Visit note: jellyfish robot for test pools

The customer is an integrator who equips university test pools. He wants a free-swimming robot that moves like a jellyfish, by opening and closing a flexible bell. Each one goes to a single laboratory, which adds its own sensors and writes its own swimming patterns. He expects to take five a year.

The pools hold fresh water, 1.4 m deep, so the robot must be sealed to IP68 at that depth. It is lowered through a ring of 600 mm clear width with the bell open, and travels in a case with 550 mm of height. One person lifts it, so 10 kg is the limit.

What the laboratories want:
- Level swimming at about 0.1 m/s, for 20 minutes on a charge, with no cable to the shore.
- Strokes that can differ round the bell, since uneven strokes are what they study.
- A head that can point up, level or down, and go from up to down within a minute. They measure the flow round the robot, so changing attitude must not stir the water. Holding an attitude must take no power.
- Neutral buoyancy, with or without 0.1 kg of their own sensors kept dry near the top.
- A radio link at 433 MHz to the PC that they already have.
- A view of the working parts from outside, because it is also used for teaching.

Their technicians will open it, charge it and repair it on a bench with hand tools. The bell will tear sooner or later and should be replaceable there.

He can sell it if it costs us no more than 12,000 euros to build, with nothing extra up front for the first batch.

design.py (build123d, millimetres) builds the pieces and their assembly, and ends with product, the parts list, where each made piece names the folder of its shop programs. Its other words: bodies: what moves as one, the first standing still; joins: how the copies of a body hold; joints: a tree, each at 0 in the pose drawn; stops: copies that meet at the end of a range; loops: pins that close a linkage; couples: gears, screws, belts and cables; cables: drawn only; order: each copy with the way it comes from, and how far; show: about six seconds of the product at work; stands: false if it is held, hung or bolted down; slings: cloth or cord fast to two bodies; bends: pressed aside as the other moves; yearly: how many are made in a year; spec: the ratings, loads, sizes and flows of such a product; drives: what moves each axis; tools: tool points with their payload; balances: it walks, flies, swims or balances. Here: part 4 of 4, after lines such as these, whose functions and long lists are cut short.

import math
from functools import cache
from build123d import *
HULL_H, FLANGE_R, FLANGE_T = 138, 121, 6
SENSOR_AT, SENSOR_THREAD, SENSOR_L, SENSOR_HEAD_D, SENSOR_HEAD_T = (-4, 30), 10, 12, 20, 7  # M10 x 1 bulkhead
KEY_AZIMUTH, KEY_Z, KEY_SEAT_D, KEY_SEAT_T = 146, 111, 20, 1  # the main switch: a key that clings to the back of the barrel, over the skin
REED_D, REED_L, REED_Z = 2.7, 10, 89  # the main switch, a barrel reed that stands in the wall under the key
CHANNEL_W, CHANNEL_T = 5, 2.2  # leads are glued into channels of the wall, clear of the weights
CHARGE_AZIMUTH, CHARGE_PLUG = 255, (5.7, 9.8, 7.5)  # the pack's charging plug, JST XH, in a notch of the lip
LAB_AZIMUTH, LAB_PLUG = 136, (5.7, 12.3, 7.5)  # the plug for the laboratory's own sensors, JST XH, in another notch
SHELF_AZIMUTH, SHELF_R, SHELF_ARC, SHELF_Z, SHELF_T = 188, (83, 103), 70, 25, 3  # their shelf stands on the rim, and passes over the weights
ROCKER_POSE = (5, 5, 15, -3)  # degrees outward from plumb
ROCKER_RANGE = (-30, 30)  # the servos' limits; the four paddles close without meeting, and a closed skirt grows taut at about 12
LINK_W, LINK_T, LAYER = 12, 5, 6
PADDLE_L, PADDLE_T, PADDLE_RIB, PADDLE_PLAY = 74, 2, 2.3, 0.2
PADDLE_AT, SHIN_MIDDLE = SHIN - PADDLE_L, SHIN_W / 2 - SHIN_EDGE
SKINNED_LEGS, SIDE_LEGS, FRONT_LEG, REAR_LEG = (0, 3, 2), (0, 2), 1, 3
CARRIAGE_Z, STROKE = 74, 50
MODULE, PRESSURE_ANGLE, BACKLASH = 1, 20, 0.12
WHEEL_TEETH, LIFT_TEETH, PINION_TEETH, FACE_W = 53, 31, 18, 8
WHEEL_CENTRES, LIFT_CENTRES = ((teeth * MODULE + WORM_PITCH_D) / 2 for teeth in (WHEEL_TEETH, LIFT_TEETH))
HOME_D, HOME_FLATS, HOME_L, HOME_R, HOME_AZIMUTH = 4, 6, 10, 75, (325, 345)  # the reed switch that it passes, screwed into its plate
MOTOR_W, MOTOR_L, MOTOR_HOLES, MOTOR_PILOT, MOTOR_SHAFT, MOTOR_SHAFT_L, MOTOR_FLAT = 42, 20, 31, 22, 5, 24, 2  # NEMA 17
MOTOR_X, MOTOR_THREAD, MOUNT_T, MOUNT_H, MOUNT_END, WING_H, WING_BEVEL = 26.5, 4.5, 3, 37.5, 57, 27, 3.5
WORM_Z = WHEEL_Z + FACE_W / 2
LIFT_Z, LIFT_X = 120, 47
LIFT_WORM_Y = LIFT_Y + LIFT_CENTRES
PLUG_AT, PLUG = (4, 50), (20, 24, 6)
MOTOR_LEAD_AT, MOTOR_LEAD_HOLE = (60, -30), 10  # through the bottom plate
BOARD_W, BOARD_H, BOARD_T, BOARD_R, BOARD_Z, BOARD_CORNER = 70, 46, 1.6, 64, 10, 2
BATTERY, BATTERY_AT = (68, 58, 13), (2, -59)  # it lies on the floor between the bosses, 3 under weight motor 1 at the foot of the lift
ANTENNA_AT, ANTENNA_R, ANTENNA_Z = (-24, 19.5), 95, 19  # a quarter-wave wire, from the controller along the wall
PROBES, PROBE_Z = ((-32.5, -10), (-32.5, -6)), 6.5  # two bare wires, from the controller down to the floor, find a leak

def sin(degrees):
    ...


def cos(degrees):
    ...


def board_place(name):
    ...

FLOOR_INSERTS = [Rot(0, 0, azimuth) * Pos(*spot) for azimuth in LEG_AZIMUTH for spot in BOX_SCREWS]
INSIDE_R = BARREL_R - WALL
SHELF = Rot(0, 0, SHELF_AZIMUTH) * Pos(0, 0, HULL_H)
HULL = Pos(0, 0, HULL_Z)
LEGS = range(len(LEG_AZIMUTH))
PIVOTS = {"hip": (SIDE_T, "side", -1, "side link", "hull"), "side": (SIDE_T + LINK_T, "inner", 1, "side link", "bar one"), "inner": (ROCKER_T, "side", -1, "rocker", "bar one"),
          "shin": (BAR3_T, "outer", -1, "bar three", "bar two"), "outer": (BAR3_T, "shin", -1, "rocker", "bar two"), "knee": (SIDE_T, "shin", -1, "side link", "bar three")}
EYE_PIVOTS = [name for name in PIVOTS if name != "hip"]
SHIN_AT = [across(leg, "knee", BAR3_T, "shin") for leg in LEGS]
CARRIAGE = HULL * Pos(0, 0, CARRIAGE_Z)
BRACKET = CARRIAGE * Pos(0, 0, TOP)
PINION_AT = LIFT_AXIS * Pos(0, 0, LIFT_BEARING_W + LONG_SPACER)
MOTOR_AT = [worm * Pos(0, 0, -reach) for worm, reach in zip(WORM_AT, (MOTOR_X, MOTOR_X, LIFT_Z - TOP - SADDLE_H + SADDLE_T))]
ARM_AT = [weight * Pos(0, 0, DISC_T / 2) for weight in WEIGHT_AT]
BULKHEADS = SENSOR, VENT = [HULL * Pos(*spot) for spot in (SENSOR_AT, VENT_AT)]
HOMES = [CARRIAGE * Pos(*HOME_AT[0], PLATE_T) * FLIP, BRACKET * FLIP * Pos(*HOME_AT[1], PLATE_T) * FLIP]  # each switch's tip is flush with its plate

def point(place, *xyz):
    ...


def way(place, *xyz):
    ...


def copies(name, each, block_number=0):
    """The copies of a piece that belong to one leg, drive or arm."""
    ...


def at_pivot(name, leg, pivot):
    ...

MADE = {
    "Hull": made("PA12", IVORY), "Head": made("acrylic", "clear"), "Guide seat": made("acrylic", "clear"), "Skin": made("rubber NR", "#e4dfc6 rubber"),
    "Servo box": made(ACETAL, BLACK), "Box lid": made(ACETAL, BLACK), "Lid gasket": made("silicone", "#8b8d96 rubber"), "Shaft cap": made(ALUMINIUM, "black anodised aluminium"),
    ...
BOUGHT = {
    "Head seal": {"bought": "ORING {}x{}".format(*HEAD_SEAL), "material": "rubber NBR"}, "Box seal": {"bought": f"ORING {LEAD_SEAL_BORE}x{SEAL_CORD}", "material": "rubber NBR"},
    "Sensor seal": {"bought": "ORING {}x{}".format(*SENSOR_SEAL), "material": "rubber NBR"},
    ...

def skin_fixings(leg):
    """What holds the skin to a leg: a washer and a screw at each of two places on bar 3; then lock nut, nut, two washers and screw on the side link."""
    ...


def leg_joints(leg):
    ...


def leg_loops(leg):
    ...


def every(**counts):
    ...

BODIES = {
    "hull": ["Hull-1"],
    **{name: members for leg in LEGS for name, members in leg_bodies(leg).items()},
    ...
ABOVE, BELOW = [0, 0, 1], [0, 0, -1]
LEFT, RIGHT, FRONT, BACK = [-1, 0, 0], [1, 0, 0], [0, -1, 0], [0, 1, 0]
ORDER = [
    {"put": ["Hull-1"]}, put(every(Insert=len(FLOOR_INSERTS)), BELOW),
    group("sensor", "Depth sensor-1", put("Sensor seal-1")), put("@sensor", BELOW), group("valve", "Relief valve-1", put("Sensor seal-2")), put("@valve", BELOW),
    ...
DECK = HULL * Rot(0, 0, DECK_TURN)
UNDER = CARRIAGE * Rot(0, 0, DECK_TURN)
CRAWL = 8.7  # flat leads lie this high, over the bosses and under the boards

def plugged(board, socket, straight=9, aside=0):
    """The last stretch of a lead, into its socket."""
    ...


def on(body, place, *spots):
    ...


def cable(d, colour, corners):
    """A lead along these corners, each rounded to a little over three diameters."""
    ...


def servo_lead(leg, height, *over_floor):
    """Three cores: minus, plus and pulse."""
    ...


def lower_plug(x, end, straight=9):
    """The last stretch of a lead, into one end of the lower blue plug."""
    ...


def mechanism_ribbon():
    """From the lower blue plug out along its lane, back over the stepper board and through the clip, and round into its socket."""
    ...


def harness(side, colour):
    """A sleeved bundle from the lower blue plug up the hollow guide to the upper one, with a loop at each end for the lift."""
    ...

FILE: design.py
def up_the_wall(azimuth, low, high):
    """From over the floor into a channel of the wall, and up it."""
    return on("hull", HULL * Rot(0, 0, azimuth), (INSIDE_R - 7, 0, low), *[(INSIDE_R + CHANNEL_T / 2, 0, z) for z in (low, high)])


PLUG_MOUTH, BATTERY_END = PLUG_AT[1] - PLUG[1] / 2, BATTERY_AT[0] - BATTERY[0] / 2

# Supply: one LiPo pack, 7.4 V, 26 A at most, by an XT30 plug to the pull-up board: 20 A fuse, then a MOSFET that the reed switch in the wall holds on.
#   The key on the barrel closes that switch; pulling it off cuts every drive and leaves no drain on the pack.
#   The shell has no socket: with the head off, the pack is charged in place, at 2 A, by its balance lead and the plug on the rim.
# 7.4 V switched: four servos (1.3 A rated, 4 A at stall), each by a slow 3 A fuse and its three-wire lead; the stepper board (3.5 A) by a 5 A fuse and two red and two black wires.
# 5 V, 0.4 A, from the pull-up board's regulator: the four pull-ups of the servo pulses, and the controller by the 7-way ribbon.
#   The controller passes 0.1 A of it on to the laboratory's sensors, with a serial line, by a 4-way lead up the wall to the plug on the rim.
# 3.3 V, 0.2 A, from the controller's regulator: microcontroller, inertial unit, 433 MHz radio with its white wire antenna, the depth sensor by its 4-way lead,
#   the leak probe and three home switches. A leak, low voltage or lost radio stops the drives.
# Steppers (1 A a phase, chopped, and off at rest): one DRV8833 each, run by the 15-way ribbon, which brings back both weights' home switches. A 16-way ribbon
#   runs from that board to the lower blue plug. Weight 1 and its switch are wired to that plug; weight 2, its switch and the lift go on through the guide to the upper one.
#   The servos have their own potentiometers; the worms are the brakes.
# The three leads from board to board (7-way, 15-way and the steppers' supply) lie flat, with no twist: pin 1 of one plug is wired to the last pin of the other, and their sockets are pinned so.
# Homing, at power-on and after a stall: the lift rises until its switch is open, then sinks until it closes, 9 or more over the stop (that height is measured once and stored);
#   both weights turn the same way, keeping their distance, until each magnet has passed its switch.
# The 16-way ribbon, 16 wide and 210 long, is the mechanism's only tie. Between its clip and the lower blue plug it rolls as one loop, which stays under the bottom plate,
#   away from the weights, at every height of the lift. To get at the boards, the sensor shelf is unscrewed, the mechanism lifts out by its guide, and the ribbon is unplugged 30 over the rim.
CABLES = [
    *servo_lead(0, 13), *servo_lead(3, 13),
    *servo_lead(1, CRAWL, (39, -38, CRAWL), (38.5, -22, CRAWL), (0, -19, CRAWL), (-20, -18, CRAWL)),
    *servo_lead(2, CRAWL, (20, 18, CRAWL), (-16, 18, CRAWL), (-25, 4, 10)),
    *[cable(2.4, colour, on("hull", DECK, (BATTERY_END, -75 - side, 15), (-50, -75 - side, 15), (-69 - side, -56, 14)) + plugged("Pull-up board", "battery", 12, -side))
      for side, colour in ((-2.5, "red"), (2.5, "black"))],
    *[cable(1.3, colour, plugged("Pull-up board", "steppers", aside=side)[::-1] + on("hull", DECK, *[(x, 18 + side * 0.55, 12) for x in (-16, 16)])
            + plugged("Stepper board", "supply", aside=-side)) for side, colour in ((-3.75, "red"), (-1.25, "red"), (1.25, "black"), (3.75, "black"))],
    cable(1, "#c9c2c0", plugged("Pull-up board", "controller", 16)[::-1] + plugged("Controller board", "power", 18)),
    cable(1, "#c9c2c0", plugged("Controller board", "steppers", 18)[::-1] + plugged("Stepper board", "controller", 16)),
    cable(1.4, "green", on("hull", SENSOR, (0, 0, SENSOR_L), (0, 0, SENSOR_L + 6)) + plugged("Controller board", "depth")),
    cable(1, "white", on("hull", HULL * board_place("Controller board"), (*ANTENNA_AT, BOARD_T), (*ANTENNA_AT, ANTENNA_Z - BOARD_Z))
          + on("hull", DECK, *[(ANTENNA_R * cos(turn), ANTENNA_R * sin(turn), ANTENNA_Z) for turn in range(95, 5, -15)])),
    *[cable(0.6, "#c9c2c0", on("hull", HULL * board_place("Controller board"), (x, y, 0), (x, y, PROBE_Z - BOARD_Z))) for x, y in PROBES],
    cable(1.2, "#c9c2c0", on("hull", DECK, (BATTERY_END, -83, 14)) + up_the_wall(CHARGE_AZIMUTH, 14, HULL_H)),
    cable(1, "#c9c2c0", up_the_wall(LAB_AZIMUTH, 15, HULL_H)[::-1] + on("hull", DECK, (-28, 89, 15)) + plugged("Controller board", "sensors", 7)),
    cable(1, "black", up_the_wall(KEY_AZIMUTH, 15, REED_Z)[::-1] + on("hull", DECK, *[(ANTENNA_R * cos(turn), ANTENNA_R * sin(turn), 15) for turn in (152, 168)]) + plugged("Pull-up board", "key", 8)),
    mechanism_ribbon(), harness(1, "#b03030"), harness(-1, "#2f7a5a"),
    cable(2.4, "#b03030", on("carriage", BRACKET, (LIFT_X + MOTOR_W / 2, LIFT_WORM_Y, 3), (80, LIFT_WORM_Y, 3), (70, 30, 17), (34, 27, 17), (PLUG_AT[0] + 5, 25, 3), (PLUG_AT[0] + 5, PLUG_MOUTH, 3))),
    cable(2.4, "#2f7a5a", on("carriage", BRACKET, (-37, WHEEL_CENTRES, MOTOR_W / 2 - WORM_Z), (-37, WHEEL_CENTRES, 14), (-19, 23, 9), (PLUG_AT[0] - 5, 25, 3), (PLUG_AT[0] - 5, PLUG_MOUTH, 3))),
    cable(2.4, "#34549c", on("carriage", CARRIAGE, (MOTOR_X + MOTOR_L, MOTOR_LEAD_AT[1], 16), (*MOTOR_LEAD_AT, 16), (*MOTOR_LEAD_AT, -4)) + lower_plug(1, -1, 16)),
    cable(1, "white", on("carriage", HOMES[0], (0, 0, HOME_L), (0, 0, HOME_L + 6)) + on("carriage", UNDER, (56, -52, -3)) + lower_plug(6, -1, 20)),
    cable(1, "white", on("carriage", HOMES[1], (0, 0, HOME_L), (0, 0, 30))
          + on("carriage", BRACKET, (60, 18, 36), (26, 24, 44), (PLUG_AT[0] + 3, 26, 28), (PLUG_AT[0], 26, 3), (PLUG_AT[0], PLUG_MOUTH, 3))),
]

PINION_RATIO = math.pi * PINION_TEETH * MODULE / 360  # mm a degree
SHUT = {f"leg {leg + 1}": ROCKER_RANGE[0] + 5 - ROCKER_POSE[leg] for leg in LEGS}
OPEN = {name: 0 for name in SHUT}

product = {
    "name": "Jellyfish robot",
    "yearly": 5,
    "pieces": {**{name: {"folder": name.lower().replace(" ", "_").replace("-", "_"), **spec} for name, spec in MADE.items()}, **BOUGHT},
    "bodies": BODIES,
    "joins": [["Guide seat-1", "Head-1", "glue"], ["Guide pad-1", "Head-1", "glue"], ["Harness plug-1", "Top plate-1", "glue"],
              ["Cable bushing-1", "Guide-1", "press"], ["Battery pad-1", "Battery strap-1", "glue"],
              *[[copy, "Hull-1", "glue"] for copy in ("Switch keeper-1", "Reed switch-1", "Charging plug-1", "Sensor plug-1")], ["Switch magnet-1", "Switch key-1", "glue"], ["Switch magnet-1", "Switch keeper-1", "magnet"],
              *[[f"Home magnet-{n}", f"Weight-{n}", "glue"] for n in (1, 2)], ["Lift magnet-1", "Bottom plate-1", "press"],
              *[[copy, under, "press"] for k, under in enumerate(("Bottom plate-1", "Top plate-1")) for copy in copies("Angle dowel", 2, k)],
              *[[copy, f"Motor mount-{k + 1}", "press"] for k in range(2) for copy in copies("Wing dowel", 2, k)],
              *[[copy, f"Rocker-{leg + 1}", "press"] for leg in LEGS for copy in copies("Cross pin", 2, leg)],
              *[["Tape-1", under, "glue"] for under in ("Top plate-1", "Trim slug-1", "Lift bracket-1")],
              # the inserts are knurled and melted in
              *[[copy, "Hull-1", "press"] for copy in every(Insert=len(FLOOR_INSERTS))], *[[copy, "Bottom plate-1", "press"] for copy in every(Angle_insert=2, Slider_insert=4)],
              *[[at_pivot("Bar insert", leg, pivot), f"{PIVOTS[pivot][-1].capitalize()}-{leg + 1}", "press"] for leg in LEGS for pivot in EYE_PIVOTS],
              *[[f"Arm bush-{n}", f"Arm-{n}", "press"] for n in (1, 2)],
              *[[f"{name}-{leg + 1}", f"Servo box-{leg + 1}", "press"] for leg in LEGS for name in ("Lip seal", "Lead seal")],
              *[[at_pivot("Pivot bearing outer ring", leg, pivot), at_pivot("Eye", leg, pivot), "press"] for leg in LEGS for pivot in EYE_PIVOTS],
              *[[at_pivot("Pivot bearing outer ring", leg, "hip"), "Hull-1", "press"] for leg in LEGS]],
    "joints": [
        *[joint for leg in LEGS for joint in leg_joints(leg)],
        {"name": "lift", "type": "slide", "on": "hull", "moves": "carriage", "at": point(CARRIAGE), "axis": ABOVE, "range": [-STROKE, 0]},
        {"name": "lift shaft", "type": "hinge", "on": "carriage", "moves": "lift shaft", "at": point(PINION_AT), "axis": RIGHT},
        # each weight goes all round only if the other gives way: they meet 59 degrees apart, and the controller, once homed, keeps them 60 apart
        *[{"name": f"weight {k + 1}", "type": "hinge", "on": "carriage", "moves": f"arm {k + 1}", "at": point(ARM_AT[k]), "axis": ABOVE, "range": [-180, 180]} for k in range(2)],
        *[{"name": f"worm {k + 1}", "type": "hinge", "on": "carriage", "moves": f"worm {k + 1}", "at": point(at), "axis": way(at, 0, 0, 1)} for k, at in enumerate(MOTOR_AT)],
    ],
    "loops": [loop for leg in LEGS for loop in leg_loops(leg)],
    "stops": [{"joint": "lift", "at": -STROKE, "between": ["Lower slider-1", "Hull-1"]}, {"joint": "lift", "at": 0, "between": ["Lower slider-1", "Rack-1"]}],
    "couples": [{"follows": "lift shaft", "drive": "lift", "ratio": -1 / PINION_RATIO, "between": ["Pinion-1", "Rack-1"]},
                {"follows": "worm 3", "drive": "lift shaft", "ratio": -LIFT_TEETH, "between": ["Worm-3", "Lift wheel-1"]},
                *[{"follows": f"worm {n}", "drive": f"weight {n}", "ratio": WHEEL_TEETH, "between": [f"Worm-{n}", f"Arm wheel-{n}"]} for n in (1, 2)]],
    "slings": [["Skin-1", *[f"bar three {leg + 1}" for leg in SIDE_LEGS]]],
    "bends": [["Skin-1", copy] for leg in SKINNED_LEGS for fixing in skin_fixings(leg)[2 * (leg in SIDE_LEGS):] for copy in fixing],
    # a servo holds 4.3 N m at stall; a stepper holds 0.13 N m and gives 0.1 running; a worm stage, packed with PTFE grease, passes 30% of it and still locks itself
    "drives": [*[{"joint": f"leg {n}", "by": [f"Servo-{n}", f"Servo horn-{n}"], "rated": 1.4, "peak": 4.3, "speed": 350} for n in range(1, len(LEGS) + 1)],
               *[{"joint": f"weight {n}", "by": [f"Stepper-{n}", f"Stepper shaft-{n}"], "rated": 1.55, "peak": 2.05, "speed": 9} for n in (1, 2)],
               {"joint": "lift", "by": ["Stepper-3", "Stepper shaft-3"], "rated": 100, "peak": 130, "speed": 1.1}],
    "tools": [{"on": "Sensor shelf-1", "at": point(HULL * SHELF, sum(SHELF_R) / 2, 0, SHELF_Z + SHELF_T), "payload_kg": 0.1}],  # the laboratory's own sensors
    "balances": True,
    "stands": False,
    "cables": CABLES,
    "order": ORDER,
    "show": [{"move": {**SHUT, "lift": -STROKE / 2, "weight 1": 25, "weight 2": -25}, "seconds": 1.2}, {"move": {**OPEN, "lift": -STROKE, "weight 1": 55, "weight 2": -55}, "seconds": 1.8},
             {"move": {**SHUT, "lift": -STROKE / 2, "weight 1": 110, "weight 2": 0}, "seconds": 1.2}, {"move": {**OPEN, "lift": 0, "weight 1": 180, "weight 2": 90}, "seconds": 1.8}],
    # a servo's rated torque gives 8.5 N at its paddle; the 0.14 bar of 1.4 m of water bears on the hull from outside
    "spec": {"grams": 8242, "volts": 7.4, "ip": 68,
             "loads": [{"on": "Paddle-2", "newtons": 8.5, "way": way(SHIN_AT[1], 0, -1, 0), "at": point(SHIN_AT[1], PADDLE_AT + PADDLE_L / 2, 0, LINK_T / 2)}, {"in": "Hull-1", "bar": 0.14}]},
}
